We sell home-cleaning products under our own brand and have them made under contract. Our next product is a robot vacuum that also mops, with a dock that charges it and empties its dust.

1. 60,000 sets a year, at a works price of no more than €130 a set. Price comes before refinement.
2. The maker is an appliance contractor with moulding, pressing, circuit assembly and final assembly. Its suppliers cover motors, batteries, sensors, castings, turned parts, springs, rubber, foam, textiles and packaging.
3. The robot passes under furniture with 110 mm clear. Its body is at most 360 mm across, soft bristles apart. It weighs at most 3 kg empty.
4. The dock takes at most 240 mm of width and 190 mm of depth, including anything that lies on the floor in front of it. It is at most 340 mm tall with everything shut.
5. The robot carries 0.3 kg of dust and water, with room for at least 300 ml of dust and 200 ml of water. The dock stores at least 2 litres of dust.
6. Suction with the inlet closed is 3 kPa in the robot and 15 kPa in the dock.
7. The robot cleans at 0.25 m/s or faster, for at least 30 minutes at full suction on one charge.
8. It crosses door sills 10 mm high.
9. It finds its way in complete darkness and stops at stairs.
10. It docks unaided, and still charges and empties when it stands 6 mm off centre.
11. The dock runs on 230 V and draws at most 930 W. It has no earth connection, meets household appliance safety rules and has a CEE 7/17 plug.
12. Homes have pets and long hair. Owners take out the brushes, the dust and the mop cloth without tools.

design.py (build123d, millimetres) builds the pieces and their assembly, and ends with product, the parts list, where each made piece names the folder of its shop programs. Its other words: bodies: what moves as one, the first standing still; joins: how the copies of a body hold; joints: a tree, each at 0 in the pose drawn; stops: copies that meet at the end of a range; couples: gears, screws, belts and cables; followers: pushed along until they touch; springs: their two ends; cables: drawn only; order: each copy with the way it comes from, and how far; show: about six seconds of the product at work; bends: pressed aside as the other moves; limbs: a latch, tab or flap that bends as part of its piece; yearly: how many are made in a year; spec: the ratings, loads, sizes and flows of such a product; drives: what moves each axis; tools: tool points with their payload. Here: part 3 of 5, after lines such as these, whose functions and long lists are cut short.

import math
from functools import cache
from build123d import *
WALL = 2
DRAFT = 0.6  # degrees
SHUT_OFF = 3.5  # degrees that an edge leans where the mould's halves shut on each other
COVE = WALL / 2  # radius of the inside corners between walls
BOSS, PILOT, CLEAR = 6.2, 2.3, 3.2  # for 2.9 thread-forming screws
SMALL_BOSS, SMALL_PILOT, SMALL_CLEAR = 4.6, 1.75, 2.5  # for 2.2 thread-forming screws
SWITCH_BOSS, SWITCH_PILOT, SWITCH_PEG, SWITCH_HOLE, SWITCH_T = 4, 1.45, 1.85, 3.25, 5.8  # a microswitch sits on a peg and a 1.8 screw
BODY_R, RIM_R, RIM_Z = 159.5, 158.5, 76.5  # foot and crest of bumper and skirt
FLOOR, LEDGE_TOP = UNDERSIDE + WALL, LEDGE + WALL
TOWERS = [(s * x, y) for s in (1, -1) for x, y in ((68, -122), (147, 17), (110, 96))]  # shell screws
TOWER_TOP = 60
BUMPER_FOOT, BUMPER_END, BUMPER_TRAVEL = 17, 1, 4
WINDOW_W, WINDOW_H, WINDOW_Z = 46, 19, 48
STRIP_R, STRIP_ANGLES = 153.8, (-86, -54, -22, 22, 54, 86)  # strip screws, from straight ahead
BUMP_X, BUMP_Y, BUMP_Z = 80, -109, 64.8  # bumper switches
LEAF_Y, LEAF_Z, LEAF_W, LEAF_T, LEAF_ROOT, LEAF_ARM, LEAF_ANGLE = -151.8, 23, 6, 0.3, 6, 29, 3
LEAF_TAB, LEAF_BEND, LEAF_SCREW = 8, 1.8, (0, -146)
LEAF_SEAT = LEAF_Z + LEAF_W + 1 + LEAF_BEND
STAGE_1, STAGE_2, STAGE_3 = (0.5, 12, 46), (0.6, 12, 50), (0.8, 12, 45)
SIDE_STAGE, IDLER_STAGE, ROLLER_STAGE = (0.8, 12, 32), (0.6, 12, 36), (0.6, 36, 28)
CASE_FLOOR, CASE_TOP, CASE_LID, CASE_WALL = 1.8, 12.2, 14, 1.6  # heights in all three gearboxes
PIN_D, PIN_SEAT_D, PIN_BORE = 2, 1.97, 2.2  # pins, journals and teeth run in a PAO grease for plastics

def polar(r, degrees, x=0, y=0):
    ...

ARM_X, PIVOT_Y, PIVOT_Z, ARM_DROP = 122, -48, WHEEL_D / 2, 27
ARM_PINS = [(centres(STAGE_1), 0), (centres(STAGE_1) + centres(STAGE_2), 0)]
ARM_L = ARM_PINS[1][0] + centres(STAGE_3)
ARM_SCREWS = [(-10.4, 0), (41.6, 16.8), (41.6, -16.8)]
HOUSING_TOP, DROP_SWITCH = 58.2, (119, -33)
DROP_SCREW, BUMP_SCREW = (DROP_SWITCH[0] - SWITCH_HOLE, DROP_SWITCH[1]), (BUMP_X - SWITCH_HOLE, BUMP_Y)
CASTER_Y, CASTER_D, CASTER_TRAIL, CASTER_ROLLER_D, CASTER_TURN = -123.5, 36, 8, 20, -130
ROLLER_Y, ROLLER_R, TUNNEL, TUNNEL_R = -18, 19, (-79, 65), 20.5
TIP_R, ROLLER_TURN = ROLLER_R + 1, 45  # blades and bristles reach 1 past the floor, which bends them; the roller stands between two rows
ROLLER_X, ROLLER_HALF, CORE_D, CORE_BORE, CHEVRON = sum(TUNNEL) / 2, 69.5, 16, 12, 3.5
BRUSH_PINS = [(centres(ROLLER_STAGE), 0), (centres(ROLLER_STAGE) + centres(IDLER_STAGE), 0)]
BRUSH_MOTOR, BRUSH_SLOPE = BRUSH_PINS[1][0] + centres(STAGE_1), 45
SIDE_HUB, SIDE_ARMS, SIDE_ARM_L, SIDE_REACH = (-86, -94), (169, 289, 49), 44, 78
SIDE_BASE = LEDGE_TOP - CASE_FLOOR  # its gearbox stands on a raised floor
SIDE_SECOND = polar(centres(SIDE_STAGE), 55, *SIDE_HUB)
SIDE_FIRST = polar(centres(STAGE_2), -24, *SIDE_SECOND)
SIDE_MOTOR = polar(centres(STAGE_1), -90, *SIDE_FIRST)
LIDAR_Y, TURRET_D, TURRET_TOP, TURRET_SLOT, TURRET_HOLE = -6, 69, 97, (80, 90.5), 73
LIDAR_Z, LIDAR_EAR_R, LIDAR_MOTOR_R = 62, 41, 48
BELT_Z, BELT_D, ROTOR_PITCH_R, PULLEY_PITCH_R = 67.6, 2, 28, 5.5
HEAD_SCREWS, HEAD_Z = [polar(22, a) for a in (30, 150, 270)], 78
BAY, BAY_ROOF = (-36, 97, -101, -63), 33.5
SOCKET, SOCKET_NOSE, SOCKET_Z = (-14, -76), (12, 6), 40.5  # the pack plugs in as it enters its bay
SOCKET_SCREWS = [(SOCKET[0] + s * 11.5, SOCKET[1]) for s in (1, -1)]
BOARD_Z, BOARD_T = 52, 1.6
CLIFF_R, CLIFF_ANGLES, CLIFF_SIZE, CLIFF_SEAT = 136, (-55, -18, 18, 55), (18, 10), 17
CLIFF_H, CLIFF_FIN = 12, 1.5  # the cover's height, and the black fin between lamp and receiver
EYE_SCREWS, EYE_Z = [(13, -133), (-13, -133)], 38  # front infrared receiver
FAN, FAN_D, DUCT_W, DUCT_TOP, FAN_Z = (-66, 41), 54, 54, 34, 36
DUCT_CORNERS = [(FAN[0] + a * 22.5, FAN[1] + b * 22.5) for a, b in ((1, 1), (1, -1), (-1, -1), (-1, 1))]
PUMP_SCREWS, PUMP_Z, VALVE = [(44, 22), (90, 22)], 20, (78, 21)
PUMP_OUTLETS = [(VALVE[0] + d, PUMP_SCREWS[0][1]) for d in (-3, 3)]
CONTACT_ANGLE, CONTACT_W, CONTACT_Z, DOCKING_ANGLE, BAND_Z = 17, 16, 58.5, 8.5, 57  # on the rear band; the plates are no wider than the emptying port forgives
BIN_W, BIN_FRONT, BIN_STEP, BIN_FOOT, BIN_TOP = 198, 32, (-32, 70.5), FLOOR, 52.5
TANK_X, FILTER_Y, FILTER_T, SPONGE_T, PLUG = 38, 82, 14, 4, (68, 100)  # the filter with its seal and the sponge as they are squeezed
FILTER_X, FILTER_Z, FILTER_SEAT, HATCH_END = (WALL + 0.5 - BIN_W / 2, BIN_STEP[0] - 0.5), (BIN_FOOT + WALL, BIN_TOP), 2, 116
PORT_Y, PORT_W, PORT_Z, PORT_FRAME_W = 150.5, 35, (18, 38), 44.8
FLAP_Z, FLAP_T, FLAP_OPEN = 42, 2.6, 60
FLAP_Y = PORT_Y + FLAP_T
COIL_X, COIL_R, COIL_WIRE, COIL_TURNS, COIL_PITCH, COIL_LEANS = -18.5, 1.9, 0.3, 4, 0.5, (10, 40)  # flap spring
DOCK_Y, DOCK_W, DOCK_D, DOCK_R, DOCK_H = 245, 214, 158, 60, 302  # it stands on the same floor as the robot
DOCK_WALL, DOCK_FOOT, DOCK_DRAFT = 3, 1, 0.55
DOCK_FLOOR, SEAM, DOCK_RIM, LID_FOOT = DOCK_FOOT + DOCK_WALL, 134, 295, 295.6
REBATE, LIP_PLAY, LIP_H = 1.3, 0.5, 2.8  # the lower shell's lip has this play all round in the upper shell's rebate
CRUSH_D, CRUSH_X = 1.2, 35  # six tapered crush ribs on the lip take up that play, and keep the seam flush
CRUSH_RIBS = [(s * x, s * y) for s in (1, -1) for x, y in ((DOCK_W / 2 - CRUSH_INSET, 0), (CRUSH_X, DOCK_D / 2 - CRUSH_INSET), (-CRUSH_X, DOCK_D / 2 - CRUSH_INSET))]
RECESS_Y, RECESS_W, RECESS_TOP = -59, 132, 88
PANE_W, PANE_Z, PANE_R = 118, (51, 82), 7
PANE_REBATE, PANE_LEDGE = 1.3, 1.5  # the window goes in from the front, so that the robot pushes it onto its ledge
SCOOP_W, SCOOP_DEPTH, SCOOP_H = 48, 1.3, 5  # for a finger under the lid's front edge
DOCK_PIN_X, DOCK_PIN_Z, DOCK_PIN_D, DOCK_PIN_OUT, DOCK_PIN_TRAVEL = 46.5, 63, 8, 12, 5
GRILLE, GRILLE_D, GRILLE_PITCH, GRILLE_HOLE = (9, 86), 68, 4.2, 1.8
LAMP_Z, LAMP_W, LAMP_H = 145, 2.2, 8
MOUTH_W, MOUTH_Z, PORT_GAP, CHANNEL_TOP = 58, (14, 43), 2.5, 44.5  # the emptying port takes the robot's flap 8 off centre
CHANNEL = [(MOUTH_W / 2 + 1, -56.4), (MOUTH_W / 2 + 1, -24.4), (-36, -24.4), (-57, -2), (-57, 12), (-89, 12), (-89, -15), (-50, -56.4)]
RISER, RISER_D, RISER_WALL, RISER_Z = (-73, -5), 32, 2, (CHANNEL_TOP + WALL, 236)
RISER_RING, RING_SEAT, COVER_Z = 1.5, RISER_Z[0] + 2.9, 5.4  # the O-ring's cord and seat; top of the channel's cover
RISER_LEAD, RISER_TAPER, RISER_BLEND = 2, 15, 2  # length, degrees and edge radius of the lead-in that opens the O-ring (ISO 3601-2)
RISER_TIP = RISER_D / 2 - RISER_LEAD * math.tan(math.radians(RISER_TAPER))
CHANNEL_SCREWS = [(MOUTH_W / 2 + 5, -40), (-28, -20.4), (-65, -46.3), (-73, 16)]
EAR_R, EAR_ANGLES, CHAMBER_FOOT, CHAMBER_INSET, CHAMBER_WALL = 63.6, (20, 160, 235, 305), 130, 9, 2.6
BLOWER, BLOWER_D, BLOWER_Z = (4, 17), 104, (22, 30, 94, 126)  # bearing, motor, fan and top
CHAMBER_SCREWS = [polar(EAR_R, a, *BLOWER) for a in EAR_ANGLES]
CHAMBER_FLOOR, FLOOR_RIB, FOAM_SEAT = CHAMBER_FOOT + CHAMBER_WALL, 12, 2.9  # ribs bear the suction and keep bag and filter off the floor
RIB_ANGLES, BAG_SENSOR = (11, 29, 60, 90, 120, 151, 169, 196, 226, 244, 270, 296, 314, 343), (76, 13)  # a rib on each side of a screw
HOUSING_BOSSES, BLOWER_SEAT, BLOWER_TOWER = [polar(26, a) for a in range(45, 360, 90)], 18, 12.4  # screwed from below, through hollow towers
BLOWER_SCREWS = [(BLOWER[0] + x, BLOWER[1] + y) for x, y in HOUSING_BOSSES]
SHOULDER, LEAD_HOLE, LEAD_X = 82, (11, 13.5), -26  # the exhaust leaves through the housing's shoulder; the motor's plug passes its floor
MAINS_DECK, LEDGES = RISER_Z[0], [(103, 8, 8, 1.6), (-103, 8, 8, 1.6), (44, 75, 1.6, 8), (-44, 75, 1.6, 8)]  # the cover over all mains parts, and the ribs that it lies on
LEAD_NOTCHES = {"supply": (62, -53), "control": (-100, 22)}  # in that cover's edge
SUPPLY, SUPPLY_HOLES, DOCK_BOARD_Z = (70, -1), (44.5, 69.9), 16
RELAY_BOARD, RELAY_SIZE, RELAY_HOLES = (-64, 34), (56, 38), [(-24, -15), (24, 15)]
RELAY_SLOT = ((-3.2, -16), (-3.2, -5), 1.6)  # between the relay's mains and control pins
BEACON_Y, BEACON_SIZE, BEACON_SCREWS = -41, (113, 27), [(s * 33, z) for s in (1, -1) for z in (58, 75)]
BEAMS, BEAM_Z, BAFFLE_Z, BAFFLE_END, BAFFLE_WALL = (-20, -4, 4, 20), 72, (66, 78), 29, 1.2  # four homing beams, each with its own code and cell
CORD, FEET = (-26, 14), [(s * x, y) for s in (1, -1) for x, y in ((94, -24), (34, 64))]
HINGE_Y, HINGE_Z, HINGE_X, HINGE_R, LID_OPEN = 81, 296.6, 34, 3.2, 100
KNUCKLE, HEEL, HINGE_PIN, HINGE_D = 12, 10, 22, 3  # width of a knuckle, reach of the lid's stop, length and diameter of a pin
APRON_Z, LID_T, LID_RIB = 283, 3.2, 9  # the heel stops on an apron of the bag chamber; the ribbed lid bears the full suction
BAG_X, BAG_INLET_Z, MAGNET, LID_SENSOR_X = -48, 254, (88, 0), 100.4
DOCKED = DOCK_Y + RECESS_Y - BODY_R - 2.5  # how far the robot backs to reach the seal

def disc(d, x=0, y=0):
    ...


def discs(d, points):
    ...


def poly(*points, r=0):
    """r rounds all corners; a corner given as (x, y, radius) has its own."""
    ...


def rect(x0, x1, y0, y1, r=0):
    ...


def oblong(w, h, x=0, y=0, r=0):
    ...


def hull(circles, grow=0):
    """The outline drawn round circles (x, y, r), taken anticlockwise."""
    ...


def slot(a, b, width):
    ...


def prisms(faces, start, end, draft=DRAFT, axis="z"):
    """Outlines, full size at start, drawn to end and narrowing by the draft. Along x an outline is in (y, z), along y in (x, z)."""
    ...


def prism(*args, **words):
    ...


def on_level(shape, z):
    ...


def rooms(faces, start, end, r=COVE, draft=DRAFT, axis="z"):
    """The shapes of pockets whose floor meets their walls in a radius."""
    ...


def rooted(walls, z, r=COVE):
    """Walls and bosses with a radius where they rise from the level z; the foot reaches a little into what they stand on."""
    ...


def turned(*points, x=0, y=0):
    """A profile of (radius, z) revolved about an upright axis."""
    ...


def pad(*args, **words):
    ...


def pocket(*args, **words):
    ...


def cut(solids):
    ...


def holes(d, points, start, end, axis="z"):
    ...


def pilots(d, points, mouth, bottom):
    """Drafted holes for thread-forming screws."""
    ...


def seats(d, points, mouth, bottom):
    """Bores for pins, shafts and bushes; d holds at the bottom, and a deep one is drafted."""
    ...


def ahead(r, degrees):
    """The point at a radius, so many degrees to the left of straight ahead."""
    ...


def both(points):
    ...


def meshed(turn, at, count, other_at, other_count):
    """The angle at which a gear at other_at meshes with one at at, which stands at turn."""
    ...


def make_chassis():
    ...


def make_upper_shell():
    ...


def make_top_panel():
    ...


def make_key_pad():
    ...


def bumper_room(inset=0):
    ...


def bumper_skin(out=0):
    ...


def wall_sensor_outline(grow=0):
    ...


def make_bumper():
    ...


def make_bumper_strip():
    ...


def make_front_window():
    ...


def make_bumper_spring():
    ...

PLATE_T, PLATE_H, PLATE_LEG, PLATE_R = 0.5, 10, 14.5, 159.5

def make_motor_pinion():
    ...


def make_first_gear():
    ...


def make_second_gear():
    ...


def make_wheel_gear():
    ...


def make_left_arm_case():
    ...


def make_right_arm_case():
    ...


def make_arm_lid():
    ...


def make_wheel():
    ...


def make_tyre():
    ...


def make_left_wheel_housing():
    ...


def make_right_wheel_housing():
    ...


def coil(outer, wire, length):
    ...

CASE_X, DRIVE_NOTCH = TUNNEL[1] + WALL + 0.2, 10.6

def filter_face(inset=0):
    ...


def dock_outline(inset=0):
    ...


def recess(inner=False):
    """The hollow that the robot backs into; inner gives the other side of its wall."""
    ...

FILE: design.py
def dock_room():
    room = (prism(dock_outline(DOCK_WALL), SEAM, DOCK_FLOOR, DOCK_DRAFT) - recess(True)).solid()
    mouth = room.edges().filter_by(GeomType.BSPLINE).filter_by(lambda e: DOCK_FLOOR + 1 < e.center().Z < SEAM - 1)  # where the recess meets the front wall
    return room.fillet(DOCK_WALL / 2, on_level(room, DOCK_FLOOR) + mouth)


def pane_outline(grow=0):
    return rect(-PANE_W / 2 - grow, PANE_W / 2 + grow, PANE_Z[0] - grow, PANE_Z[1] + grow, PANE_R + grow)


def mouth_outline(grow=0):
    return rect(-MOUTH_W / 2 - grow, MOUTH_W / 2 + grow, MOUTH_Z[0] - grow, MOUTH_Z[1] + grow, 3 + grow)


def channel_outline(grow=0):
    outline = poly(*CHANNEL, r=3)
    return Face(outline.outer_wire().offset_2d(grow)) if grow else outline


def channel_ears(grow=0):
    return [disc(7 + 2 * grow, *p) + disc(7 + 2 * grow, *[(a + b) / 2 for a, b in zip(p, q)]) for p, q in zip(CHANNEL_SCREWS, [(MOUTH_W / 2 - 3, -40), (-28, -28), (-59, -41), (-73, 8)])]


def docked_robot(gap):
    """The back of the robot in its dock, grown by a gap."""
    return prism(disc(2 * (BODY_R - 0.2 + gap), 0, DOCKED - DOCK_Y), 0, 60, 0)


def dock_front_holes():
    rebate = prism(pane_outline(), RECESS_Y - 1, RECESS_Y + PANE_REBATE, 0, "y")
    return [rebate + prism(pane_outline(-PANE_LEDGE), RECESS_Y, RECESS_Y + DOCK_WALL + 0.3, 0, "y"), prism(mouth_outline(), RECESS_Y - 4, RECESS_Y + 4, 0, "y")]


def grille_pins(side):
    count = int(GRILLE_D / 2 / GRILLE_PITCH)
    grid = [(i * GRILLE_PITCH, k * GRILLE_PITCH) for i in range(-count, count + 1) for k in range(-count, count + 1)]
    return prisms([disc(GRILLE_HOLE, GRILLE[0] + y, GRILLE[1] + z) for y, z in grid if math.hypot(y, z) <= GRILLE_D / 2], side * (DOCK_W / 2 + 1), side * (DOCK_W / 2 - 11), 0, "x")


def cord_hole():
    return prism(disc(11.1, *CORD) & oblong(20, 10, *CORD), DOCK_D / 2 + 1, DOCK_D / 2 - DOCK_WALL - 2, 0, "y")  # for a strain relief bushing, 11.1 x 10


SUPPLY_SCREWS = [(SUPPLY[0] + a * SUPPLY_HOLES[0] / 2, SUPPLY[1] + b * SUPPLY_HOLES[1] / 2) for a in (1, -1) for b in (1, -1)]
RELAY_SCREWS = [(RELAY_BOARD[0] + x, RELAY_BOARD[1] + y) for x, y in RELAY_HOLES]


@cache
def make_dock_lower_shell():
    with BuildPart() as shell:
        pad(dock_outline(), SEAM, DOCK_FOOT, DOCK_DRAFT)
        cut(recess())
        fillet(shell.edges(Select.NEW).filter_by(lambda e: e.bounding_box().max.Z > 20 and e.bounding_box().max.Y < RECESS_Y - 3), 7)  # the soft mouth of the recess
        cut(dock_room())
        pad(dock_outline(REBATE + LIP_PLAY) - dock_outline(DOCK_WALL), SEAM, SEAM + LIP_H, 0)  # lip under the upper shell
        pad(discs(CRUSH_D, CRUSH_RIBS), SEAM, SEAM + LIP_H, 4)
        # Seat of the port's seal, dust channel and bosses
        add(prism(mouth_outline(2.4), RECESS_Y, RECESS_Y - 4, axis="y") - docked_robot(PORT_GAP))
        pad(channel_outline(WALL + 0.1), DOCK_FLOOR - 0.5, CHANNEL_TOP + WALL)
        fillet(on_level(shell, CHANNEL_TOP + WALL).filter_by(Axis.X).sort_by(Axis.Y)[0], COVE)  # its roof, at the recess's wall
        add(rooted(prisms(channel_outline(3.4), DOCK_FLOOR - 0.5, COVER_Z + 3.2), DOCK_FLOOR)[0] & prism(rect(-99, 99, RECESS_Y + 1, 60), 0, 20, 0))
        pad(disc(RISER_D + 6.6, *RISER), DOCK_FLOOR - 0.5, RING_SEAT + 2.6)
        pad(channel_ears(1.8), DOCK_FLOOR - 0.5, 7.2)
        pad(discs(SMALL_BOSS, CHANNEL_SCREWS), 7, 12.5)
        add(rooted(prisms(discs(BLOWER_TOWER, BLOWER_SCREWS), DOCK_FLOOR, BLOWER_SEAT), DOCK_FLOOR))
        pad([oblong(w, d, x, y) & dock_outline(DOCK_WALL) for x, y, w, d in LEDGES], DOCK_FLOOR, MAINS_DECK, 0.52)
        pad(discs(BOSS, SUPPLY_SCREWS + RELAY_SCREWS), DOCK_FLOOR, DOCK_BOARD_Z)
        cut(rooms(channel_outline(), DOCK_FOOT, CHANNEL_TOP))
        pocket(channel_outline(1.6), DOCK_FOOT, COVER_Z + 1.4)  # ledge for the cover's seal
        pocket(channel_ears(0.2), DOCK_FOOT, COVER_Z)
        holes(RISER_D - 2 * RISER_WALL, [RISER], CHANNEL_TOP - 1, RISER_Z[0])
        holes(RISER_D + 0.3, [RISER], RISER_Z[0], RING_SEAT)
        seats(RISER_D + 1.6 * RISER_RING, [RISER], RING_SEAT + 2.6, RING_SEAT)  # squeezes the O-ring by a fifth
        pilots(SMALL_PILOT, CHANNEL_SCREWS, COVER_Z, 11)
        pocket(discs(7.4, BLOWER_SCREWS), DOCK_FOOT, BLOWER_SEAT - 2.5)
        holes(CLEAR, BLOWER_SCREWS, BLOWER_SEAT - 3, BLOWER_SEAT)
        pilots(PILOT, SUPPLY_SCREWS + RELAY_SCREWS, DOCK_BOARD_Z, DOCK_FLOOR)
        cut(dock_front_holes() + [cord_hole()])
        cut(grille_pins(1) + grille_pins(-1))
    return shell.part


@cache
def make_mains_cover():  # keeps the exhaust and fingers off the supply and the relay; the motor housing holds it down
    back, half = RECESS_Y + DOCK_WALL + 0.3, RECESS_W / 2 + 1
    hollow = poly((-half, back), (-half - 44, back - 27), (half + 44, back - 27), (half, back))
    with BuildPart() as cover:
        pad(dock_outline(4.1) - hollow, MAINS_DECK, MAINS_DECK + WALL, 0)
        pocket([disc(74, *BLOWER), disc(RISER_D + 6.4, *RISER)], MAINS_DECK, MAINS_DECK + WALL, 0)
        pocket([slot((x, y), (1.1 * x, 1.1 * y), 5) for x, y in LEAD_NOTCHES.values()], MAINS_DECK, MAINS_DECK + WALL, 0)
    return cover.part


def lamp_slit(grow=0):
    return slot((0, LAMP_Z - (LAMP_H - LAMP_W) / 2), (0, LAMP_Z + (LAMP_H - LAMP_W) / 2), LAMP_W + 2 * grow)


def lamp_hole():
    return prism(lamp_slit(), -DOCK_D, DOCK_WALL + 0.6 - DOCK_D / 2, 0, "y")


TOP_INSET = (DOCK_RIM - SEAM) * math.tan(math.radians(DOCK_DRAFT))
APRON_Y, APRON_W = DOCK_D / 2 - TOP_INSET + 0.1, 2 * (HINGE_X + KNUCKLE)


def apron_notch(front=DOCK_D / 2 - 10):
    return prism(rect(-APRON_W / 2 - 0.3, APRON_W / 2 + 0.3, front, 99), APRON_Z - 0.3, DOCK_H, -SHUT_OFF)


def finger_scoop():
    """A leaning cylinder that takes a shallow lens out of the top front edge."""
    radius, lean = SCOOP_W**2 / 8 / SCOOP_DEPTH, math.degrees(math.atan2(SCOOP_DEPTH, SCOOP_H))
    return Pos(0, TOP_INSET + SCOOP_DEPTH - DOCK_D / 2, DOCK_RIM) * Rot(-lean, 0, 0) * prism(disc(2 * radius, 0, -radius) & oblong(2 * SCOOP_W, 20), -2 * SCOOP_H, SCOOP_H, 0)


@cache
def make_dock_upper_shell():
    with BuildPart() as shell:
        pad(dock_outline(), SEAM + 0.3, DOCK_RIM, DOCK_DRAFT)
        pad(dock_outline(), SEAM + 0.3, SEAM, 35)  # the seam's groove
        pocket(dock_outline(DOCK_WALL), SEAM, DOCK_RIM - WALL - DOCK_WALL, DOCK_DRAFT)
        pocket(dock_outline(REBATE), SEAM, SEAM + LIP_H + 0.15, 0)
        pocket(dock_outline(CHAMBER_INSET - 0.3), DOCK_RIM - 6, DOCK_RIM, 0)  # the bag chamber hangs in here
        pocket(dock_outline(4.2), DOCK_RIM - WALL, DOCK_RIM, 0)
        cut([lamp_hole(), apron_notch(), finger_scoop()])
    return shell.part


def hinge_bore(d, side):
    return prism(disc(d, HINGE_Y, HINGE_Z), side * (HINGE_X + KNUCKLE - HINGE_PIN - 0.5), side * DOCK_W, 0, "x")


@cache
def make_dock_lid():
    under, wall = DOCK_H - LID_T, TOP_INSET + 2.2
    heel = math.degrees(math.acos((APRON_Y - 0.06 - HINGE_Y) / HEEL))  # it meets the apron when the lid is open
    lug = disc(2 * HINGE_R, HINGE_Y, HINGE_Z) + poly((APRON_Y - 5, LID_FOOT + 0.1), (HINGE_Y, LID_FOOT + 0.1), (HINGE_Y + 0.6, HINGE_Z + HINGE_R - 0.1), (APRON_Y - 1, DOCK_H - 0.9), (APRON_Y - 5.1, DOCK_H - 0.9))
    lug += poly((HINGE_Y, HINGE_Z - 2), polar(HEEL, LID_OPEN - heel, HINGE_Y, HINGE_Z), (HINGE_Y + HEEL - 0.1, HINGE_Z), (HINGE_Y + HEEL - 0.8, HINGE_Z + 2.4), polar(HINGE_R - 0.1, 80, HINGE_Y, HINGE_Z))
    with BuildPart() as lid:
        pad(dock_outline(TOP_INSET), HINGE_Z, DOCK_H)
        pad(dock_outline(TOP_INSET), HINGE_Z, LID_FOOT, 8)
        fillet(lid.edges().group_by(Axis.Z)[-1], 0.8)
        pocket(dock_outline(wall), LID_FOOT, under)
        # Hinge lug, pads, ribs and the magnet's seat
        pad(lug, 0.2 - HINGE_X, HINGE_X - 0.2, 0, "x")
        pad([oblong(8, 1.6, s * 30, TOP_INSET + 1.3 - DOCK_D / 2) for s in (1, -1)], LID_FOOT, DOCK_RIM, 0)
        ribs = [oblong(1.9, DOCK_D, x, 0) for x in range(-75, 76, 30)] + [oblong(DOCK_W, 1.9, 0, y) for y in range(-45, 46, 30)]
        pad([rib & dock_outline(CHAMBER_INSET + 4) for rib in ribs], under, under - LID_RIB)
        pad(disc(13, *MAGNET) - disc(10.2, *MAGNET), under, under - 2.9, 0)
        cut([hinge_bore(HINGE_D + 0.2, s) for s in (1, -1)])
    return lid.part


SEAL_SEAT = DOCK_H - LID_T - 2.8


@cache
def make_lid_seal():  # drawn free; the suction draws the lid down onto its pads, which squeezes it to 2.8
    with BuildPart() as seal:
        pad(dock_outline(CHAMBER_INSET - 2) - dock_outline(CHAMBER_INSET + 3), 0, 4, 0)
    return seal.part


@cache
def make_bag_chamber():
    flange, floor = DOCK_RIM - WALL, CHAMBER_FLOOR
    back, front, rear = DOCK_D / 2 - CHAMBER_INSET, HINGE_Y - HINGE_R + 0.1, HINGE_Y + HINGE_R - 0.1
    knuckle = disc(2 * HINGE_R - 0.2, HINGE_Y, HINGE_Z) + poly((APRON_Y - 1, APRON_Z + 1), (rear, flange), (rear, HINGE_Z), (front, HINGE_Z), (front, DOCK_RIM), (APRON_Y - 1, DOCK_RIM))
    rib = poly((back - 1.5, flange), (APRON_Y - 1, flange), (APRON_Y - 1.2, APRON_Z + 0.5), (back + 4.2, APRON_Z + 0.5), (back + 4, APRON_Z - 15), (back - 1.5, APRON_Z - 70))
    with BuildPart() as chamber:
        pad(dock_outline(CHAMBER_INSET), flange, CHAMBER_FOOT, DOCK_DRAFT)
        pad(dock_outline(4.5), flange, DOCK_RIM, 0)
        pad(dock_outline(CHAMBER_INSET - 0.6), DOCK_RIM, SEAL_SEAT, 0)
        pad(rect(-APRON_W / 2, APRON_W / 2, back, APRON_Y), flange, DOCK_RIM, 0)
        pad(rect(-APRON_W / 2, APRON_W / 2, APRON_Y - CHAMBER_WALL, APRON_Y), flange, APRON_Z)
        add([prism(rib, -60, 60, 0, "x") & prism(oblong(2.4, 40, x, back), flange, APRON_Z - 70, 0.52) for x in range(-44, 45, 11)])
        for outline in [oblong(KNUCKLE, 30, s * (HINGE_X + KNUCKLE / 2), DOCK_D / 2) for s in (1, -1)]:
            add(prism(knuckle, -60, 60, 0, "x") & (prism(outline, flange, DOCK_H) + prism(outline, flange, APRON_Z)))
        cut(rooms(dock_outline(CHAMBER_INSET + CHAMBER_WALL), SEAL_SEAT, floor, CHAMBER_WALL / 2, DOCK_DRAFT))
        pad(disc(RISER_D + 4, *RISER), floor, floor + FLOOR_RIB)
        pad([(Pos(*BLOWER) * Rot(0, 0, a) * rect(45.4, 130, -0.8, 0.8)) & dock_outline(CHAMBER_INSET + 3) for a in RIB_ANGLES], floor, floor + FLOOR_RIB)
        pad(disc(93, *BLOWER) - disc(89.5, *BLOWER), floor, floor + FOAM_SEAT + 4)  # seat of the motor filter
        pad([disc(d + 1.5, *BLOWER) - disc(d - 1.5, *BLOWER) for d in (28.5, 47.5)] + [Pos(*BLOWER) * Rot(0, 0, a) * rect(33, 45.2, -0.8, 0.8) for a in RIB_ANGLES], floor, floor + FOAM_SEAT, 0)
        pocket(disc(RISER_D + 0.35, *RISER), floor + FLOOR_RIB, CHAMBER_FOOT, 0.52)
        holes(7, [BLOWER] + [polar(9.5 * ring, 60 * k / ring, *BLOWER) for ring in (1, 2, 3) for k in range(6 * ring)], CHAMBER_FOOT, floor)
        holes(8.1, [BAG_SENSOR], CHAMBER_FOOT, floor)
        holes(CLEAR, CHAMBER_SCREWS, CHAMBER_FOOT, floor)
        cut([hinge_bore(HINGE_D - 0.04, s) for s in (1, -1)])
    return chamber.part


@cache
def make_motor_filter():
    with BuildPart() as foam:
        pad(disc(90), 0, 8, 0)
    return foam.part


@cache
def make_riser():
    with BuildPart() as pipe:
        with BuildSketch():
            Circle(RISER_D / 2)
            Circle(RISER_D / 2 - RISER_WALL, mode=Mode.SUBTRACT)
        extrude(amount=RISER_Z[1] - RISER_Z[0])
        chamfer(pipe.faces().sort_by(Axis.Z)[0].outer_wire().edges(), RISER_D / 2 - RISER_TIP, RISER_LEAD, reference=pipe.faces().sort_by(Axis.Z)[0])
        fillet(on_level(pipe, RISER_LEAD), RISER_BLEND)
    return pipe.part


ELBOW_FOOT, COLLAR_W, GASKET_SEAT = RISER_Z[1] - 8, 50, BAG_X - 1.7


def elbow_outlet(wall=0):
    return prism(disc(26.6 + 2 * wall, RISER[1], BAG_INLET_Z), BAG_X + 1, RISER[0], axis="x")


@cache
def make_bag_elbow():
    x, y = RISER
    with BuildPart() as elbow:
        pad(disc(RISER_D + 3.6, x, y), ELBOW_FOOT, BAG_INLET_Z + 17)
        pad(rect(x, BAG_X - 3, y - 15.2, y + 15.2), ELBOW_FOOT, BAG_INLET_Z + 17)
        rails = rect(BAG_X - 4.2, BAG_X + 4.2, y - COLLAR_W / 2 - 2.4, y + COLLAR_W / 2 + 2.4) - rect(BAG_X, BAG_X + 2.1, y - COLLAR_W / 2 - 0.1, y + COLLAR_W / 2 + 0.1) - rect(GASKET_SEAT, 0, y - COLLAR_W / 2 + 3, y + COLLAR_W / 2 - 3)
        pad(rails, ELBOW_FOOT, BAG_INLET_Z + 20, 0.52)
        fillet(elbow.edges(Select.NEW).filter_by(lambda e: e.length > 40), COVE)
        pad(rect(BAG_X - 3, BAG_X + 3, y - COLLAR_W / 2 - 1, y + COLLAR_W / 2 + 1), ELBOW_FOOT, ELBOW_FOOT + WALL, 0)
        pocket(disc(RISER_D + 0.25, x, y), ELBOW_FOOT, RISER_Z[1])
        cut(rooms(disc(RISER_D - 2.4, x, y), RISER_Z[1], BAG_INLET_Z + 15))
        corners = rect(x + 8, BAG_X - 4.4, y - 13, y + 13, COVE) - disc(RISER_D + 3.4, x, y)
        cut([prism(corners, face, BAG_INLET_Z) - elbow_outlet(WALL) for face in (ELBOW_FOOT, BAG_INLET_Z + 17)])  # cored from both sides
        cut(elbow_outlet())
    return elbow.part


@cache
def make_collar_gasket():  # drawn free; the rails squeeze it to 2 behind the bag's collar
    with BuildPart() as gasket:
        pad(disc(38) - disc(28), 0, 3, 0)
    return gasket.part


def lead_hole(grow=0):
    return oblong(LEAD_HOLE[0] + 2 * grow, LEAD_HOLE[1] + 2 * grow, LEAD_X, 0, 1 + grow)

@cache
def make_motor_housing():  # about the motor's axis
    top, r, floor, step = BLOWER_Z[3], BLOWER_D / 2, BLOWER_SEAT + WALL, MAINS_DECK + WALL + 0.05
    with BuildPart() as housing:
        add(turned((0, BLOWER_SEAT), (36.4, BLOWER_SEAT, COVE + WALL), (36.7, step), (38.4, step), (38.75, SHOULDER, COVE), (r + 6, SHOULDER, COVE + WALL), (r + 6.45, top + 1), (r + 4.45, top + 1),
                   (r + 4, SHOULDER + WALL, COVE), (36.75, SHOULDER + WALL, COVE + WALL), (36.4, step + WALL), (34.7, step + WALL), (34.4, floor, COVE), (18.1, floor, COVE), (18, floor + 8), (16.1, floor + 8),
                   (16, floor, COVE), (0, floor)))
        pad([Rot(0, 0, a) * (disc(BOSS + 0.2, EAR_R) + rect(r + 5, EAR_R, -1.5, 1.5)) for a in EAR_ANGLES], top + 1, top - 9)  # ears for the bag chamber
        pad([disc(BOSS, *polar(EAR_R, a)) for a in EAR_ANGLES], top + 1, CHAMBER_FOOT, 0)
        pad(discs(BOSS + 0.2, HOUSING_BOSSES), floor, floor + 7.5)
        pilots(PILOT, [polar(EAR_R, a) for a in EAR_ANGLES], CHAMBER_FOOT, top - 9)
        pilots(PILOT, HOUSING_BOSSES, BLOWER_SEAT, floor + 6)
        holes(14, [polar(47.5, a) for a in range(0, 360, 24)], SHOULDER, SHOULDER + WALL)  # exhaust
        pocket(lead_hole(), BLOWER_SEAT, floor, 0)
    return housing.part


@cache
def make_exhaust_filter():  # drawn free; it lies on the housing's shoulder, and all the exhaust passes it
    with BuildPart() as foam:
        pad(disc(BLOWER_D + 9) - disc(70), 0, 8, 0)
    return foam.part


@cache
def make_lead_grommet():  # drawn free; it is slit to its two holes after moulding, and shuts the housing's floor round the motor's leads
    with BuildPart() as grommet:
        pad(lead_hole(1.5), BLOWER_SEAT, BLOWER_SEAT - 1.5, 0)
        pad(lead_hole(0.3), BLOWER_SEAT, BLOWER_SEAT + 4, 2)
        holes(2.2, [(LEAD_X, s * 2) for s in (1, -1)], BLOWER_SEAT - 1.5, BLOWER_SEAT + 4)
    return grommet.part


@cache
def make_motor_cup():  # rubber
    with BuildPart() as cup:
        add(turned((0, BLOWER_SEAT + WALL), (16.05, BLOWER_SEAT + WALL, COVE), (16.15, BLOWER_Z[1] - 1), (11.5, BLOWER_Z[1] - 1), (11.5, BLOWER_Z[0]), (0, BLOWER_Z[0])))
    return cup.part


RING_LAND = BLOWER_Z[3] - 3


@cache
def make_motor_ring():  # rubber, drawn free; only a narrow land bears on the housing, squeezed by an eighth
    top, r = BLOWER_Z[3], BLOWER_D / 2
    with BuildPart() as ring:
        add(turned((r - 3, top), (r - 0.2, top), (r - 0.1, top - 8), (r + 3.5, top - 8), (r + 3.6, RING_LAND - 1.8), (r + 4.85, RING_LAND - 0.6), (r + 4.85, RING_LAND + 0.6), (r + 3.6, RING_LAND + 1.8),
                   (r + 3.5, CHAMBER_FOOT - 0.1), (r - 2.9, CHAMBER_FOOT - 0.1)))
    return ring.part


@cache
def make_motor_seal():  # drawn free; the chamber squeezes it to 4 on the fan's cover
    with BuildPart() as seal:
        pad(disc(96) - disc(80), 0, 6, 0)
    return seal.part


@cache
def make_channel_cover():
    with BuildPart() as cover:
        pad([channel_outline(1.35), *channel_ears()], COVER_Z - WALL, COVER_Z, 0)
        holes(SMALL_CLEAR, CHANNEL_SCREWS, COVER_Z - WALL, COVER_Z)
    return cover.part


@cache
def make_channel_seal():  # drawn free; the cover squeezes it to 1.4
    with BuildPart() as seal:
        pad(channel_outline(1.35) - channel_outline(-1.85), 0, 2, 0)
    return seal.part


@cache
def make_port_seal():  # its face follows the robot's back, which squeezes it by a third
    with BuildPart() as seal:
        for end in (RECESS_Y, RECESS_Y - 8):
            pad(mouth_outline(2.4), RECESS_Y - 3, end, axis="y")
            pocket(mouth_outline(-1.6), RECESS_Y - 3, end, -DRAFT, "y")
        add(docked_robot(PORT_GAP) - docked_robot(-1.2), mode=Mode.INTERSECT)
    return seal.part


DOCK_PINS = [(s * DOCK_PIN_X, DOCK_PIN_Z) for s in (1, -1)]
COLLAR_Y = RECESS_Y - 4
PIN_SEAT = RECESS_Y + 4  # the contact's collar rests here


@cache
def make_dock_window():
    with BuildPart() as pane:
        pad(pane_outline(-0.1), RECESS_Y, RECESS_Y + PANE_REBATE, 0, "y")
        pad(pane_outline(-PANE_LEDGE - 0.1), RECESS_Y + PANE_REBATE, RECESS_Y + WALL, 0, "y")
        pad(discs(16, DOCK_PINS), RECESS_Y, COLLAR_Y, 22, "y")  # collars round the contacts
        pad(discs(12, DOCK_PINS), RECESS_Y + 1, PIN_SEAT, 0, "y")
        pad(discs(SMALL_BOSS + 0.4, BEACON_SCREWS), RECESS_Y + 1, BEACON_Y, axis="y")
        pocket(discs(DOCK_PIN_D + 0.35, DOCK_PINS), PIN_SEAT, RECESS_Y - 5, 0.52, "y")
        pocket(discs(SMALL_PILOT, BEACON_SCREWS), BEACON_Y, RECESS_Y + 3, axis="y")
    return pane.part


@cache
def make_beacon_baffle():  # black; the middle mask gives the two inner beams a sharp edge on the dock's axis
    front, (low, high), wall = RECESS_Y + WALL, BAFFLE_Z, BAFFLE_WALL
    ears, split = [p for p in BEACON_SCREWS if p[1] > low], (BEAMS[2] + BEAMS[3]) / 2
    cells = [(wall / 2, split - wall / 2), (split + wall / 2, BAFFLE_END - wall)]
    slits = [(BEAMS[2] - 0.4, split - 1), (BEAMS[3] - 0.4, BAFFLE_END - wall - 0.4)]
    with BuildPart() as baffle:
        pad(rect(-BAFFLE_END, BAFFLE_END, low, high), front, BEACON_Y - 0.05, axis="y")
        pad([slot((x, z), (0.8 * x, z), 8) for x, z in ears], front, front + 1.5, 0, "y")  # ears round two of the window's bosses
        cut(rooms([rect(*sorted((s * a, s * b)), low + wall + 0.1, high - wall - 0.1, 0.9) for s in (1, -1) for a, b in cells], BEACON_Y - 0.05, front + 1.5, wall / 2, axis="y"))
        pocket([rect(*sorted((s * a, s * b)), low + wall + 0.5, high - wall - 0.5) for s in (1, -1) for a, b in slits], front, front + 1.5, 0, "y")
        holes(SMALL_BOSS + 0.6, ears, front, front + 1.5, "y")
    return baffle.part


CONTACT_TAIL, CONTACT_COLLAR, CONTACT_COLLAR_T = 4.4, 10.4, 1.4
CONTACT_NOSE, CONTACT_END = PIN_SEAT - RECESS_Y + DOCK_PIN_OUT, PIN_SEAT + DOCK_PIN_TRAVEL - BEACON_Y
CONTACT_PROFILE = [(0, CONTACT_END), (CONTACT_TAIL / 2, CONTACT_END), (CONTACT_TAIL / 2, -CONTACT_COLLAR_T), (CONTACT_COLLAR / 2, -CONTACT_COLLAR_T), (CONTACT_COLLAR / 2, 0), (DOCK_PIN_D / 2, 0),
                   *[polar(3, a, DOCK_PIN_D / 2 - 3, CONTACT_NOSE - 3) for a in range(0, 91, 10)], (0, CONTACT_NOSE)]


@cache
def make_dock_contact():  # z points at the robot
    with BuildPart() as pin:
        add(turned(*CONTACT_PROFILE[:6], (DOCK_PIN_D / 2, CONTACT_NOSE), (0, CONTACT_NOSE)))
        fillet(pin.edges().group_by(Axis.Z)[-1], 3)
    return pin.part


CONTACT_SPRING = (5.8, 0.4, BEACON_Y - PIN_SEAT - CONTACT_COLLAR_T)  # outside, wire, fitted length


@cache
def make_contact_spring():
    return coil(*CONTACT_SPRING)


LAMP_BACK = DOCK_WALL + 0.17 - DOCK_D / 2


@cache
def make_light_guide():
    with BuildPart() as guide:
        pad(lamp_slit(-0.05), 0.1 - DOCK_D / 2, LAMP_BACK, 0, "y")
        pad(oblong(8, 12, 0, LAMP_Z, 1), LAMP_BACK, LAMP_BACK + 1.6, 0, "y")  # flange
    return guide.part


BEACON_Z = sum(PANE_Z) / 2


@cache
def make_beacon_board():
    with BuildPart() as board:
        pad(oblong(*BEACON_SIZE, r=5.2), 0, BOARD_T, 0)
        holes(SMALL_CLEAR, [(x, z - BEACON_Z) for x, z in BEACON_SCREWS], 0, BOARD_T)
    return board.part


@cache
def make_relay_board():
    with BuildPart() as board:
        pad(oblong(*RELAY_SIZE, r=3), 0, BOARD_T, 0)
        holes(CLEAR, RELAY_HOLES, 0, BOARD_T)
        pocket(slot(*RELAY_SLOT), 0, BOARD_T, 0)
    return board.part


# ---------------------------------------------------------------- bought parts
def recessed_head(d, top):
    pocket([oblong(0.55 * d, 0.14 * d), oblong(0.14 * d, 0.55 * d)], top, top - 0.25 * d, 0)


@cache
def make_tapping_screw(d, length):
    with BuildPart() as screw:
        add(turned((0, -length), (0.1 * d, -length), (d / 2, 0.8 * d - length), (d / 2, 0), (0.95 * d, 0), (0.95 * d, 0.48 * d), (0.62 * d, 0.83 * d), (0, 0.83 * d)))
        recessed_head(1.9 * d, 0.83 * d)
    return screw.part


@cache
def make_machine_screw(d, length):  # ISO 7045
    with BuildPart() as screw:
        add(turned((0, -length), (0.38 * d, -length), (d / 2, 0.12 * d - length), (d / 2, 0), (d, 0), (d, 0.36 * d), (0.6 * d, 0.8 * d), (0, 0.8 * d)))
        recessed_head(2 * d, 0.8 * d)
    return screw.part


@cache
def make_dowel(d, length):  # its knurl is drawn plain
    with BuildPart() as pin:
        Cylinder(d / 2, length, align=(Align.CENTER, Align.CENTER, Align.MIN))
        chamfer(pin.edges().filter_by(GeomType.CIRCLE), 0.1 * d)
    return pin.part


@cache
def make_ring(bore, outside, length):  # bush or bearing ring
    with BuildPart() as ring:
        with BuildSketch():
            Circle(outside / 2)
            Circle(bore / 2, mode=Mode.SUBTRACT)
        extrude(amount=length)
        chamfer(ring.edges().filter_by(GeomType.CIRCLE), 0.25)
    return ring.part


@cache
def make_o_ring(bore, cord):
    with BuildPart() as ring:
        Torus((bore + cord) / 2, cord / 2)
    return ring.part


# can, length, boss, boss height, shaft, shaft length, screw from the axis, thread, terminals
WHEEL_MOTOR = (24.4, 30.8, 6.5, 1.5, 2, 6.6, 8.5, 2.5, 0)
ROLLER_MOTOR = (27.7, 37.8, 10, 2, 2.3, 11.5, 8, 2.5, 4)
SIDE_BRUSH_MOTOR = (32, 19.5, 6.5, 1.5, 2, 11.5, 8.5, 2.5, 2.5)
LIDAR_MOTOR = (24.4, 12.3, 6, 1.2, 2, 8, 8.5, 2, 2.5)
MOTOR_TAP = 4  # how deep a screw may go


@cache
def make_motor(sizes):
    can, length, boss, boss_h, shaft, _, screw, thread, tabs = sizes
    with BuildPart() as motor:
        add(turned((0, boss_h), (boss / 2, boss_h), (boss / 2, 0), (can / 2 - 0.6, 0), (can / 2, -0.6), (can / 2, 3 - length), (can / 2 - 0.5, 3 - length), (can / 2 - 0.5, -length), (0, -length)))
        if tabs:
            pad([oblong(0.4, 2.6, s * can / 3) for s in (1, -1)], -length, -length - tabs, 0)
        else:  # Hall encoder board and its plug
            pad(disc(can - 1), -length, -length - 1.2, 0)
            pad(oblong(3.5, 10, 8.6), -length - 1.2, -length - 5, 0)
        holes(shaft + 0.04, [(0, 0)], boss_h, -length - 2)
        holes(thread, [(screw, 0), (-screw, 0)], 0, -MOTOR_TAP)
    return motor.part


@cache
def make_motor_shaft(sizes):
    _, length, _, _, shaft, reach, _, _, tabs = sizes
    with BuildPart() as rotor:
        add(turned((0, reach), (shaft / 2 - 0.2, reach), (shaft / 2, reach - 0.2), (shaft / 2, -length - 0.3 - 4 * (not tabs)), (0, -length - 0.3 - 4 * (not tabs))))
        if not tabs:  # the encoder's magnet
            pad(disc(12), -length - 1.8, -length - 4.3, 0)
    return rotor.part


FAN_H, FAN_OUTLET, FOLDS = 22, 35, 48  # and the pleats of its filter


@cache
def make_fan_housing():
    with BuildPart() as housing:
        pad([disc(FAN_D), rect(-FAN_OUTLET, 0, 9, FAN_D / 2)], 0, FAN_H, 0)
        pad([slot((0, 0), (x - FAN[0], y - FAN[1]), 6) for x, y in DUCT_CORNERS[:3]], 0, WALL, 0)
        pad(disc(32), FAN_H, FAN_H + 6, 0)  # brushless motor and its driver
        pocket([disc(FAN_D - 3), rect(-FAN_OUTLET, 0, 10.5, FAN_D / 2 - 1.5)], 1.5, FAN_H - 1.5, 0)
        holes(28, [(0, 0)], 0, 2)
        holes(3.06, [(0, 0)], FAN_H - 2, FAN_H + 4)
        holes(SMALL_CLEAR, [(x - FAN[0], y - FAN[1]) for x, y in DUCT_CORNERS[:3]], 0, WALL)
    return housing.part


def impeller(d, eye, low, high, blades):
    pad(disc(d), high - 1, high, 0)
    pad(disc(d) - disc(eye), low, low + 1, 0)
    pad([Rot(0, 0, 360 * k / blades) * Pos(eye / 2) * Rot(0, 0, -50) * rect(0, 0.62 * (d - eye), -0.4, 0.4) for k in range(blades)], low + 1, high - 1, 0)


@cache
def make_fan_impeller():
    with BuildPart() as rotor:
        impeller(48, 26, 2.2, FAN_H - 8, 9)
        pad(disc(20), FAN_H - 8, FAN_H - 1.7, 0)
        pad(disc(3), FAN_H - 2, FAN_H + 3.8, 0)
    return rotor.part


@cache
def make_dock_motor():
    foot, motor, fan, top = BLOWER_Z
    with BuildPart() as stator:
        add(turned((0, foot), (12, foot), (12, motor), (28, motor), (32, motor + 4), (32, fan), (BLOWER_D / 2, fan), (BLOWER_D / 2, top), (18, top), (18, top - 1), (BLOWER_D / 2 - 1, top - 1), (BLOWER_D / 2 - 1, fan + 8),
                   (4.03, fan + 8), (4.03, foot + 2), (0, foot + 2)))
        holes(10, [polar(43, a) for a in range(0, 360, 45)], fan, fan + 8)  # the air leaves through the diffuser
        pad(discs(3, [(LEAD_X, s * 2) for s in (1, -1)]), motor, motor - 2, 0)  # sleeves of its leads
    return stator.part


@cache
def make_dock_motor_rotor():
    foot, _, fan, top = BLOWER_Z
    with BuildPart() as rotor:
        impeller(BLOWER_D - 12, 36, -top + 2, -fan - 14, 9)
        mirror(about=Plane.XY, mode=Mode.REPLACE)
        pad(disc(8), foot + 2.1, fan + 18, 0)
        pad(disc(16), fan + 8.1, fan + 14, 0)
    return rotor.part


@cache
def make_battery():
    with BuildPart() as pack:
        pad(oblong(37.2, BAY_ROOF - FLOOR - 0.2, sum(BAY[2:]) / 2, (FLOOR + BAY_ROOF) / 2, 9.2), BAY[0] + 0.5, BAY[1] - 0.5, 0, "x")
        fillet(pack.faces().filter_by(Axis.X).edges(), 2)
        pad(oblong(*SOCKET_NOSE, *SOCKET, 1), BAY_ROOF - 1, SOCKET_Z + 1, 0)
    return pack.part


@cache
def make_battery_socket():
    with BuildPart() as socket:
        pad(oblong(SOCKET_NOSE[0] + 4, SOCKET_NOSE[1] + 4, *SOCKET, 1), BAY_ROOF + WALL + 0.2, SOCKET_Z + 4, 0)
        pad(slot(*SOCKET_SCREWS, 6), SOCKET_Z, SOCKET_Z + WALL, 0)
        pocket(oblong(SOCKET_NOSE[0] + 0.04, SOCKET_NOSE[1] + 0.04, *SOCKET, 1), BAY_ROOF, SOCKET_Z + 1.5, 0)
        holes(SMALL_CLEAR, SOCKET_SCREWS, SOCKET_Z, SOCKET_Z + WALL)
    return socket.part


SWITCH_HINGE, SWITCH_LEVER, SWITCH_LIFT = (-5.4, 5.3, 2.9), 10.8, 12.5


@cache
def make_switch_case():
    with BuildPart() as case:
        pad(rect(-6.4, 6.4, -1.5, 5), 0, SWITCH_T, 0)
        pad([oblong(0.5, 3.5, x, -3.25) for x in (-5.08, 0, 5.08)], 2.3, 3.5, 0)
        holes(2, both([(SWITCH_HOLE, 0)]), 0, SWITCH_T)
        pocket(oblong(2.5, 2.8, -1.5, 3.6), 2.05, 3.75, 0)
        holes(1.3, [SWITCH_HINGE[:2]], 1.2, 4.6)
    return case.part


@cache
def make_switch_lever():
    with BuildPart() as lever:
        pad(Pos(*SWITCH_HINGE[:2]) * Rot(0, 0, SWITCH_LIFT) * (disc(1.2) + rect(0, SWITCH_LEVER, -0.15, 0.15)), 1.3, 4.5, 0)
        pad(disc(1.6, -1.5, SWITCH_T / 2), 4, 6.06, 0, "y")
    return lever.part


@cache
def make_cliff_sensor():
    with BuildPart() as sensor:
        pad(oblong(CLIFF_SIZE[0] - 2.42, CLIFF_SIZE[1] - 2.42, r=0.8), CLIFF_H, 7.2)
        pad(discs(4.6, [(4, 0), (-4, 0)]), 7.2, 2, 0)
        pad(oblong(CLIFF_FIN, CLIFF_SIZE[1] - 2.8), 7.2, 0, 0)  # the black fin goes right through the cover
        pad(oblong(CLIFF_FIN, CLIFF_SIZE[1] - 3.2), 0, -0.8, 0)
        pad(oblong(8, 4), CLIFF_H, CLIFF_H + 4, 0)
    return sensor.part


@cache
def make_front_receiver():
    with BuildPart() as sensor:
        pad([rect(-16, 16, -147, -138), *[slot(p, (p[0], -140), 6) for p in EYE_SCREWS]], EYE_Z, EYE_Z + WALL, 0)
        pad(rect(-16, 16, -147, -138), EYE_Z, EYE_Z + 14, 0)
        pad(discs(5, [(x, WINDOW_Z) for x in (-10, 0, 10)]), -147, -149.5, 0, "y")
        holes(SMALL_CLEAR, EYE_SCREWS, EYE_Z, EYE_Z + WALL)
    return sensor.part


@cache
def make_docking_receiver():  # placed like a charging plate
    with BuildPart() as sensor:
        pad(rect(-6, 6, 0.8, 6.5), 0, 6.8, 0)
        pad(slot((0, 4), (0, PLATE_R - 149), 6), -0.7, 0.5, 0)
        holes(SMALL_CLEAR, [(0, PLATE_R - 149)], -1, 1)
    return sensor.part


@cache
def make_wall_sensor():
    with BuildPart() as sensor:
        add((prism(wall_sensor_outline(-0.1), -170, -148, 0, "x") & bumper_skin()) + (prism(wall_sensor_outline(2), -170, -148, 0, "x") & bumper_room(0.04)))
    return sensor.part


@cache
def make_laser_head():  # board, laser, lens and the receiving coil
    with BuildPart() as head:
        pad(disc(51), HEAD_Z, HEAD_Z + 1.2, 0)
        pad(rect(-17, 17, -13, 5, 2), HEAD_Z + 1.2, HEAD_Z + 11, 0)
        pad(discs(7, [(10, HEAD_Z + 7), (-10, HEAD_Z + 7)]), -13, -21, 0, "y")
        pad(disc(19), HEAD_Z, LIDAR_Z + 10.5, 0)
        holes(SMALL_CLEAR, HEAD_SCREWS, HEAD_Z, HEAD_Z + 1.2)
    return head.part


@cache
def make_lidar_coil():  # sending coil, light link and angle sensor
    with BuildPart() as board:
        pad(disc(20.8), LIDAR_Z + WALL, LIDAR_Z + 9.5, 0)
        pad(oblong(10, 4), LIDAR_Z + WALL, LIDAR_Z - 2, 0)
    return board.part


@cache
def make_lidar_belt():
    circles = [(0, 0, ROTOR_PITCH_R), (0, -LIDAR_MOTOR_R, PULLEY_PITCH_R)]
    path = hull(circles).outer_wire()
    with BuildPart() as belt:
        with BuildSketch(Plane(path @ 0, z_dir=path % 0)):
            Circle(BELT_D / 2)
        sweep(path=path)
    return belt.part


@cache
def make_speaker():  # face down
    with BuildPart() as speaker:
        add(turned((0, 1.2), (8, 0.6), (8, 0), (10, 0), (10, 1.2), (8, 2.6), (5, 2.6), (5, 4), (0, 4)))
    return speaker.part


@cache
def make_pump():
    y = PUMP_SCREWS[0][1]
    with BuildPart() as pump:
        pad(disc(12, y, VALVE[1]), 49, 71, 0, "x")
        pad(rect(71, 85, y - 7, y + 7, 1.5), VALVE[1] - 6.5, VALVE[1] + 6.5, 0)
        pad(slot(*PUMP_SCREWS, 6.4), PUMP_Z, PUMP_Z + WALL, 0)
        pad(disc(3.6, *VALVE), y + 7, BIN_FRONT + 6, 0, "y")  # inlet spigot, which opens the tank's valve
        pad(discs(3, PUMP_OUTLETS), VALVE[1] + 6.5, VALVE[1] + 12, 0)
        holes(SMALL_CLEAR, PUMP_SCREWS, PUMP_Z, PUMP_Z + WALL)
        holes(1.8, [VALVE], y - 2, BIN_FRONT + 6, "y")
        holes(1.5, PUMP_OUTLETS, VALVE[1], VALVE[1] + 12)
        holes(2.4, [(y, VALVE[1])], VALVE[0] - 4.5, VALVE[0] + 4.5, "x")
    return pump.part


@cache
def make_tank_valve():  # z points into the tank
    with BuildPart() as valve:
        add(turned((2.6, -1), (5.5, -1), (5.5, 0), (4.35, 0), (4.35, 2.2), (4.9, 2.4), (3, 5), (1.5, 5), (1.5, 0)))
    return valve.part


@cache
def make_filter():
    (left, right), front = FILTER_X, FILTER_Y + FILTER_SEAT
    with BuildPart() as cartridge:
        pad(filter_face() - filter_face(3), front, FILTER_Y + FILTER_T, 0, "y")
        folds = [(left + 2.5 + k * (right - left - 5) / FOLDS, front + 0.2 + 9.6 * (k % 2)) for k in range(FOLDS + 1)]
        pad(poly(*folds, *[(x, y + 2) for x, y in folds[::-1]]), FILTER_Z[0] + 1, FILTER_Z[1] - 1, 0)
    return cartridge.part


BAG_FOOT = CHAMBER_FLOOR + FLOOR_RIB


@cache
def make_dust_bag():
    plan, y = (dock_outline(CHAMBER_INSET + 4.5) & rect(BAG_X + 6, 200, -200, 200)), RISER[1]
    inner = dock_outline(CHAMBER_INSET + 5.1) & rect(BAG_X + 6.6, 200, -200, 200)
    with BuildPart() as bag:
        pad(plan, BAG_FOOT, DOCK_RIM - 7, 0)
        pad(rect(y - COLLAR_W / 2, y + COLLAR_W / 2, ELBOW_FOOT + WALL, BAG_INLET_Z + 32, 3), BAG_X + 0.05, BAG_X + 2.05, 0, "x")
        pad(disc(32, y, BAG_INLET_Z), BAG_X + 2, BAG_X + 6.5, 0, "x")
        pocket(inner, BAG_FOOT + 0.6, DOCK_RIM - 7.6, 0)
        holes(28, [(y, BAG_INLET_Z)], BAG_X, BAG_X + 8, "x")
    return bag.part


@cache
def make_bag_sensor():  # it looks up through the chamber's floor
    with BuildPart() as sensor:
        add(turned((0, -5), (6, -5), (6, 0), (4, 0), (4, 7), (0, 7)))
    return sensor.part


@cache
def make_power_supply():  # long side along y, mains at +y
    with BuildPart() as supply:
        pad(oblong(50.8, 76.2), 0, 1.6, 0)
        pad([oblong(28, 15, 0, -7.6), oblong(15, 21, 0, -7.6), disc(13, 10, 12)], 1.6, 25, 0)
        pad([oblong(12, 10, -10, 20), disc(8.4, 8.6, -23.6), disc(8.4, -8.6, -23.6)], 1.6, 18, 0)
        pad([oblong(12, 6, 0, s * 34.6) for s in (1, -1)], 1.6, 10, 0)
        holes(CLEAR, [(x - SUPPLY[0], y - SUPPLY[1]) for x, y in SUPPLY_SCREWS], 0, 1.6)
    return supply.part


@cache
def make_strain_relief():  # z points out of the wall
    with BuildPart() as bush:
        add(turned((3, -9), (4.65, -9), (6.05, -DOCK_WALL - 0.15), (5.45, -DOCK_WALL - 0.15), (5.45, 0), (7.05, 0), (7.05, 6), (3, 6)))
        pocket([oblong(20, 4, 0, s * 6.9) for s in (1, -1)], -9, 0, 0)
    return bush.part


@cache
def make_mains_plug():  # CEE 7/17, lying along y
    with BuildPart() as plug:
        add(Rot(-90, 0, 0) * turned((0, 0), (4.5, 0), (6, 14), (12, 20), (14, 38), (18, 38), (18, 44), (0, 44)))
        pad(discs(4.8, [(9.5, 0), (-9.5, 0)]), 44, 63, 0, "y")
    return plug.part


@cache
def make_block(length, width, height):  # small sensors and lamps
    with BuildPart() as block:
        Box(length, width, height, align=(Align.CENTER, Align.CENTER, Align.MIN))
    return block.part


@cache
def make_round(d, height):  # magnet and feet
    with BuildPart() as piece:
        Cylinder(d / 2, height, align=(Align.CENTER, Align.CENTER, Align.MIN))
    return piece.part


# ---------------------------------------------------------------- places
SIDES = (1, -1)  # the robot's left, then its right
FLIP = Rot(180, 0, 0)
ARMS = [Plane((s * ARM_X, PIVOT_Y, PIVOT_Z), (0, 1, 0), (s, 0, 0)).location for s in SIDES]
BRUSH_CASE = Plane((CASE_X, ROLLER_Y, ROLLER_R), (0, *polar(1, 180 - BRUSH_SLOPE)), (1, 0, 0)).location
ROLLER, SIDE_CASE, LIDAR, DOCK = Pos(ROLLER_X, ROLLER_Y, ROLLER_R) * Rot(ROLLER_TURN, 0, 0), Pos(0, 0, SIDE_BASE), Pos(0, LIDAR_Y), Pos(0, DOCK_Y)
SIDE_MOTOR_AT = SIDE_CASE * Pos(*SIDE_MOTOR, CASE_LID) * FLIP
CASTER = Pos(0, CASTER_Y) * Rot(0, 0, CASTER_TURN)
CASTER_AXLE = CASTER * Pos(0, CASTER_TRAIL, CASTER_ROLLER_D / 2) * Rot(0, 90, 0)
FILTER = Pos(0, FILTER_Y, FILTER_Z[0]) * Rot(DRAFT, 0, 0) * Pos(0, -FILTER_Y, -FILTER_Z[0])  # it leans on its drafted rails
PORT = Pos(0, PORT_Y, BIN_TOP) * Rot(-DRAFT, 0, 0) * Pos(0, -PORT_Y, -BIN_TOP)  # the frame lies on the bin's drafted wall
FLAP = PORT * Pos(0, FLAP_Y, FLAP_Z)
INLET = Pos(0, BIN_FRONT, BIN_TOP) * Rot(90 + DRAFT, 0, 0) * Pos(0, -BIN_TOP)  # on the bin's front wall
GASKET = DOCK * Pos(GASKET_SEAT, RISER[1], ELBOW_FOOT) * Rot(0, 90 - 0.52, 0) * Pos(ELBOW_FOOT - BAG_INLET_Z)
FLAP_COIL = FLAP * Plane((COIL_X, 0, 0), (0, 1, 0), (1, 0, 0)).location
BEACON = DOCK * Pos(0, BEACON_Y + BOARD_T, BEACON_Z) * Rot(90, 0, 0)
CLIFFS = [Rot(0, 0, a) * Pos(0, -CLIFF_R, CLIFF_SEAT) for a in CLIFF_ANGLES]
SWITCHES = [Pos(x, y, z + SWITCH_T) * FLIP if x > 0 else Pos(x, y, z) * Rot(0, 0, 180) for x, y, z in
            [(s * DROP_SWITCH[0], DROP_SWITCH[1], HOUSING_TOP) for s in SIDES] + [(s * BUMP_X, BUMP_Y, BUMP_Z) for s in SIDES]]
DOCK_REAR = DOCK_D / 2 - (SEAM - CORD[1]) * math.tan(math.radians(DOCK_DRAFT))
MAINS_PLUG = (-70, DOCK_Y + 130, 18)


def at(points, z, place=Location(), down=False):
    """Places on a level; down turns a screw so that its head is underneath."""
    return [place * Pos(x, y, z) * (FLIP if down else Location()) for x, y in points]


def band(degrees):
    return [Rot(0, 0, 180 + s * degrees) * Pos(0, -PLATE_R, CONTACT_Z) for s in SIDES]


def train(stages, places, turn=0):
    """Places of a gear train's shafts from the output back to the motor, each turned into mesh."""
    turns = [turn]
    for (_, small, large), a, b in zip(stages, places, places[1:]):
        turns.append(meshed(turns[-1], a, large, b, small))
    return [Pos(*p) * Rot(0, 0, t) for p, t in zip(places, turns)]


WHEEL_TRAIN = train((STAGE_3, STAGE_2, STAGE_1), [(ARM_L, 0), *ARM_PINS[::-1], (0, 0)])
SIDE_TRAIN = train((SIDE_STAGE, STAGE_2, STAGE_1), [SIDE_HUB, SIDE_SECOND, SIDE_FIRST, SIDE_MOTOR])
ROLLER_TRAIN = train((ROLLER_STAGE, IDLER_STAGE, STAGE_1), [(0, 0), *BRUSH_PINS, (BRUSH_MOTOR, 0)], ROLLER_TURN)

if __name__ == "__main__":
    screw, small_screw, motor_screw = make_tapping_screw(2.9, 9.5), make_tapping_screw(2.2, 6.5), make_machine_screw(2.5, 5)
    assembly = Compound(children=[
        Location() * make_chassis(),  # Chassis-1
        Location() * make_upper_shell(),  # Upper shell-1
        Location() * make_top_panel(),  # Top panel-1
        Location() * make_key_pad(),  # Key pad-1
        *[p * screw for p in at(TOWERS, TOWER_TOP - WALL, down=True)],  # Shell screw
        Location() * make_bumper(),  # Bumper-1
        Location() * make_bumper_strip(),  # Bumper strip-1
        Location() * make_front_window(),  # Front window-1
        Location() * make_wall_sensor(),  # Wall sensor-1
        Location() * make_bumper_spring(),  # Bumper spring-1

        *[p * small_screw for p in at([ahead(STRIP_R, a) for a in STRIP_ANGLES], BUMPER_FOOT + 1, down=True)],  # Strip screw
        Pos(*LEAF_SCREW, LEAF_SEAT + LEAF_T) * small_screw,  # Spring screw-1
        *[p * make_switch_case() for p in SWITCHES],  # Switch
        *[p * make_switch_lever() for p in SWITCHES],  # Switch lever
        *[p * make_tapping_screw(1.8, 10) for p in at(both([DROP_SCREW]), HOUSING_TOP + SWITCH_T) + at(both([BUMP_SCREW]), BUMP_Z, down=True)],  # Switch screw
        ARMS[0] * make_left_arm_case(),  # Left arm case-1
        ARMS[1] * make_right_arm_case(),  # Right arm case-1
        *[arm * make_arm_lid() for arm in ARMS],  # Arm lid
        *[p * small_screw for arm in ARMS for p in at(ARM_SCREWS, CASE_LID, arm)],  # Arm screw
        *[arm * Rot(0, 0, 90 * s) * make_motor(WHEEL_MOTOR) for arm, s in zip(ARMS, SIDES)],  # Wheel motor
        *[arm * make_motor_shaft(WHEEL_MOTOR) for arm in ARMS],  # Wheel motor rotor
        *[p * motor_screw for arm in ARMS for p in at([(0, 8.5), (0, -8.5)], CASE_FLOOR, arm)],  # Motor screw
        *[p * motor_screw for p in at([(8.5, 0), (-8.5, 0)], CASE_LID - CASE_TOP, SIDE_MOTOR_AT)],  # Motor screw
        *[p * motor_screw for p in at([(BRUSH_MOTOR, 8), (BRUSH_MOTOR, -8)], CASE_FLOOR, BRUSH_CASE)],  # Motor screw
        *[p * make_motor_pinion() for p in (ARMS[0] * WHEEL_TRAIN[3], ARMS[1] * WHEEL_TRAIN[3], SIDE_CASE * SIDE_TRAIN[3])],  # Motor pinion
        *[p * make_first_gear() for p in (ARMS[0] * WHEEL_TRAIN[2], ARMS[1] * WHEEL_TRAIN[2], SIDE_CASE * SIDE_TRAIN[2], BRUSH_CASE * ROLLER_TRAIN[2])],  # First gear
        *[p * make_second_gear() for p in (ARMS[0] * WHEEL_TRAIN[1], ARMS[1] * WHEEL_TRAIN[1], SIDE_CASE * SIDE_TRAIN[1])],  # Second gear
        *[arm * WHEEL_TRAIN[0] * make_wheel_gear() for arm in ARMS],  # Wheel gear
        *[p * make_dowel(PIN_D, CASE_LID) for case, pins in ((ARMS[0], ARM_PINS), (ARMS[1], ARM_PINS), (SIDE_CASE, [SIDE_FIRST, SIDE_SECOND]), (BRUSH_CASE, BRUSH_PINS)) for p in at(pins, 0, case)],  # Gear pin
        *[arm * Pos(ARM_L, 0, -9) * make_ring(8, 12, 8) for arm in ARMS],  # Axle bush
        *[arm * Pos(ARM_L) * make_wheel() for arm in ARMS],  # Wheel
        *[arm * Pos(ARM_L) * make_tyre() for arm in ARMS],  # Tyre
        *[arm * Pos(ARM_L, 0, -17.4) * FLIP * screw for arm in ARMS],  # Wheel screw
        Location() * make_left_wheel_housing(),  # Left wheel housing-1
        Location() * make_right_wheel_housing(),  # Right wheel housing-1
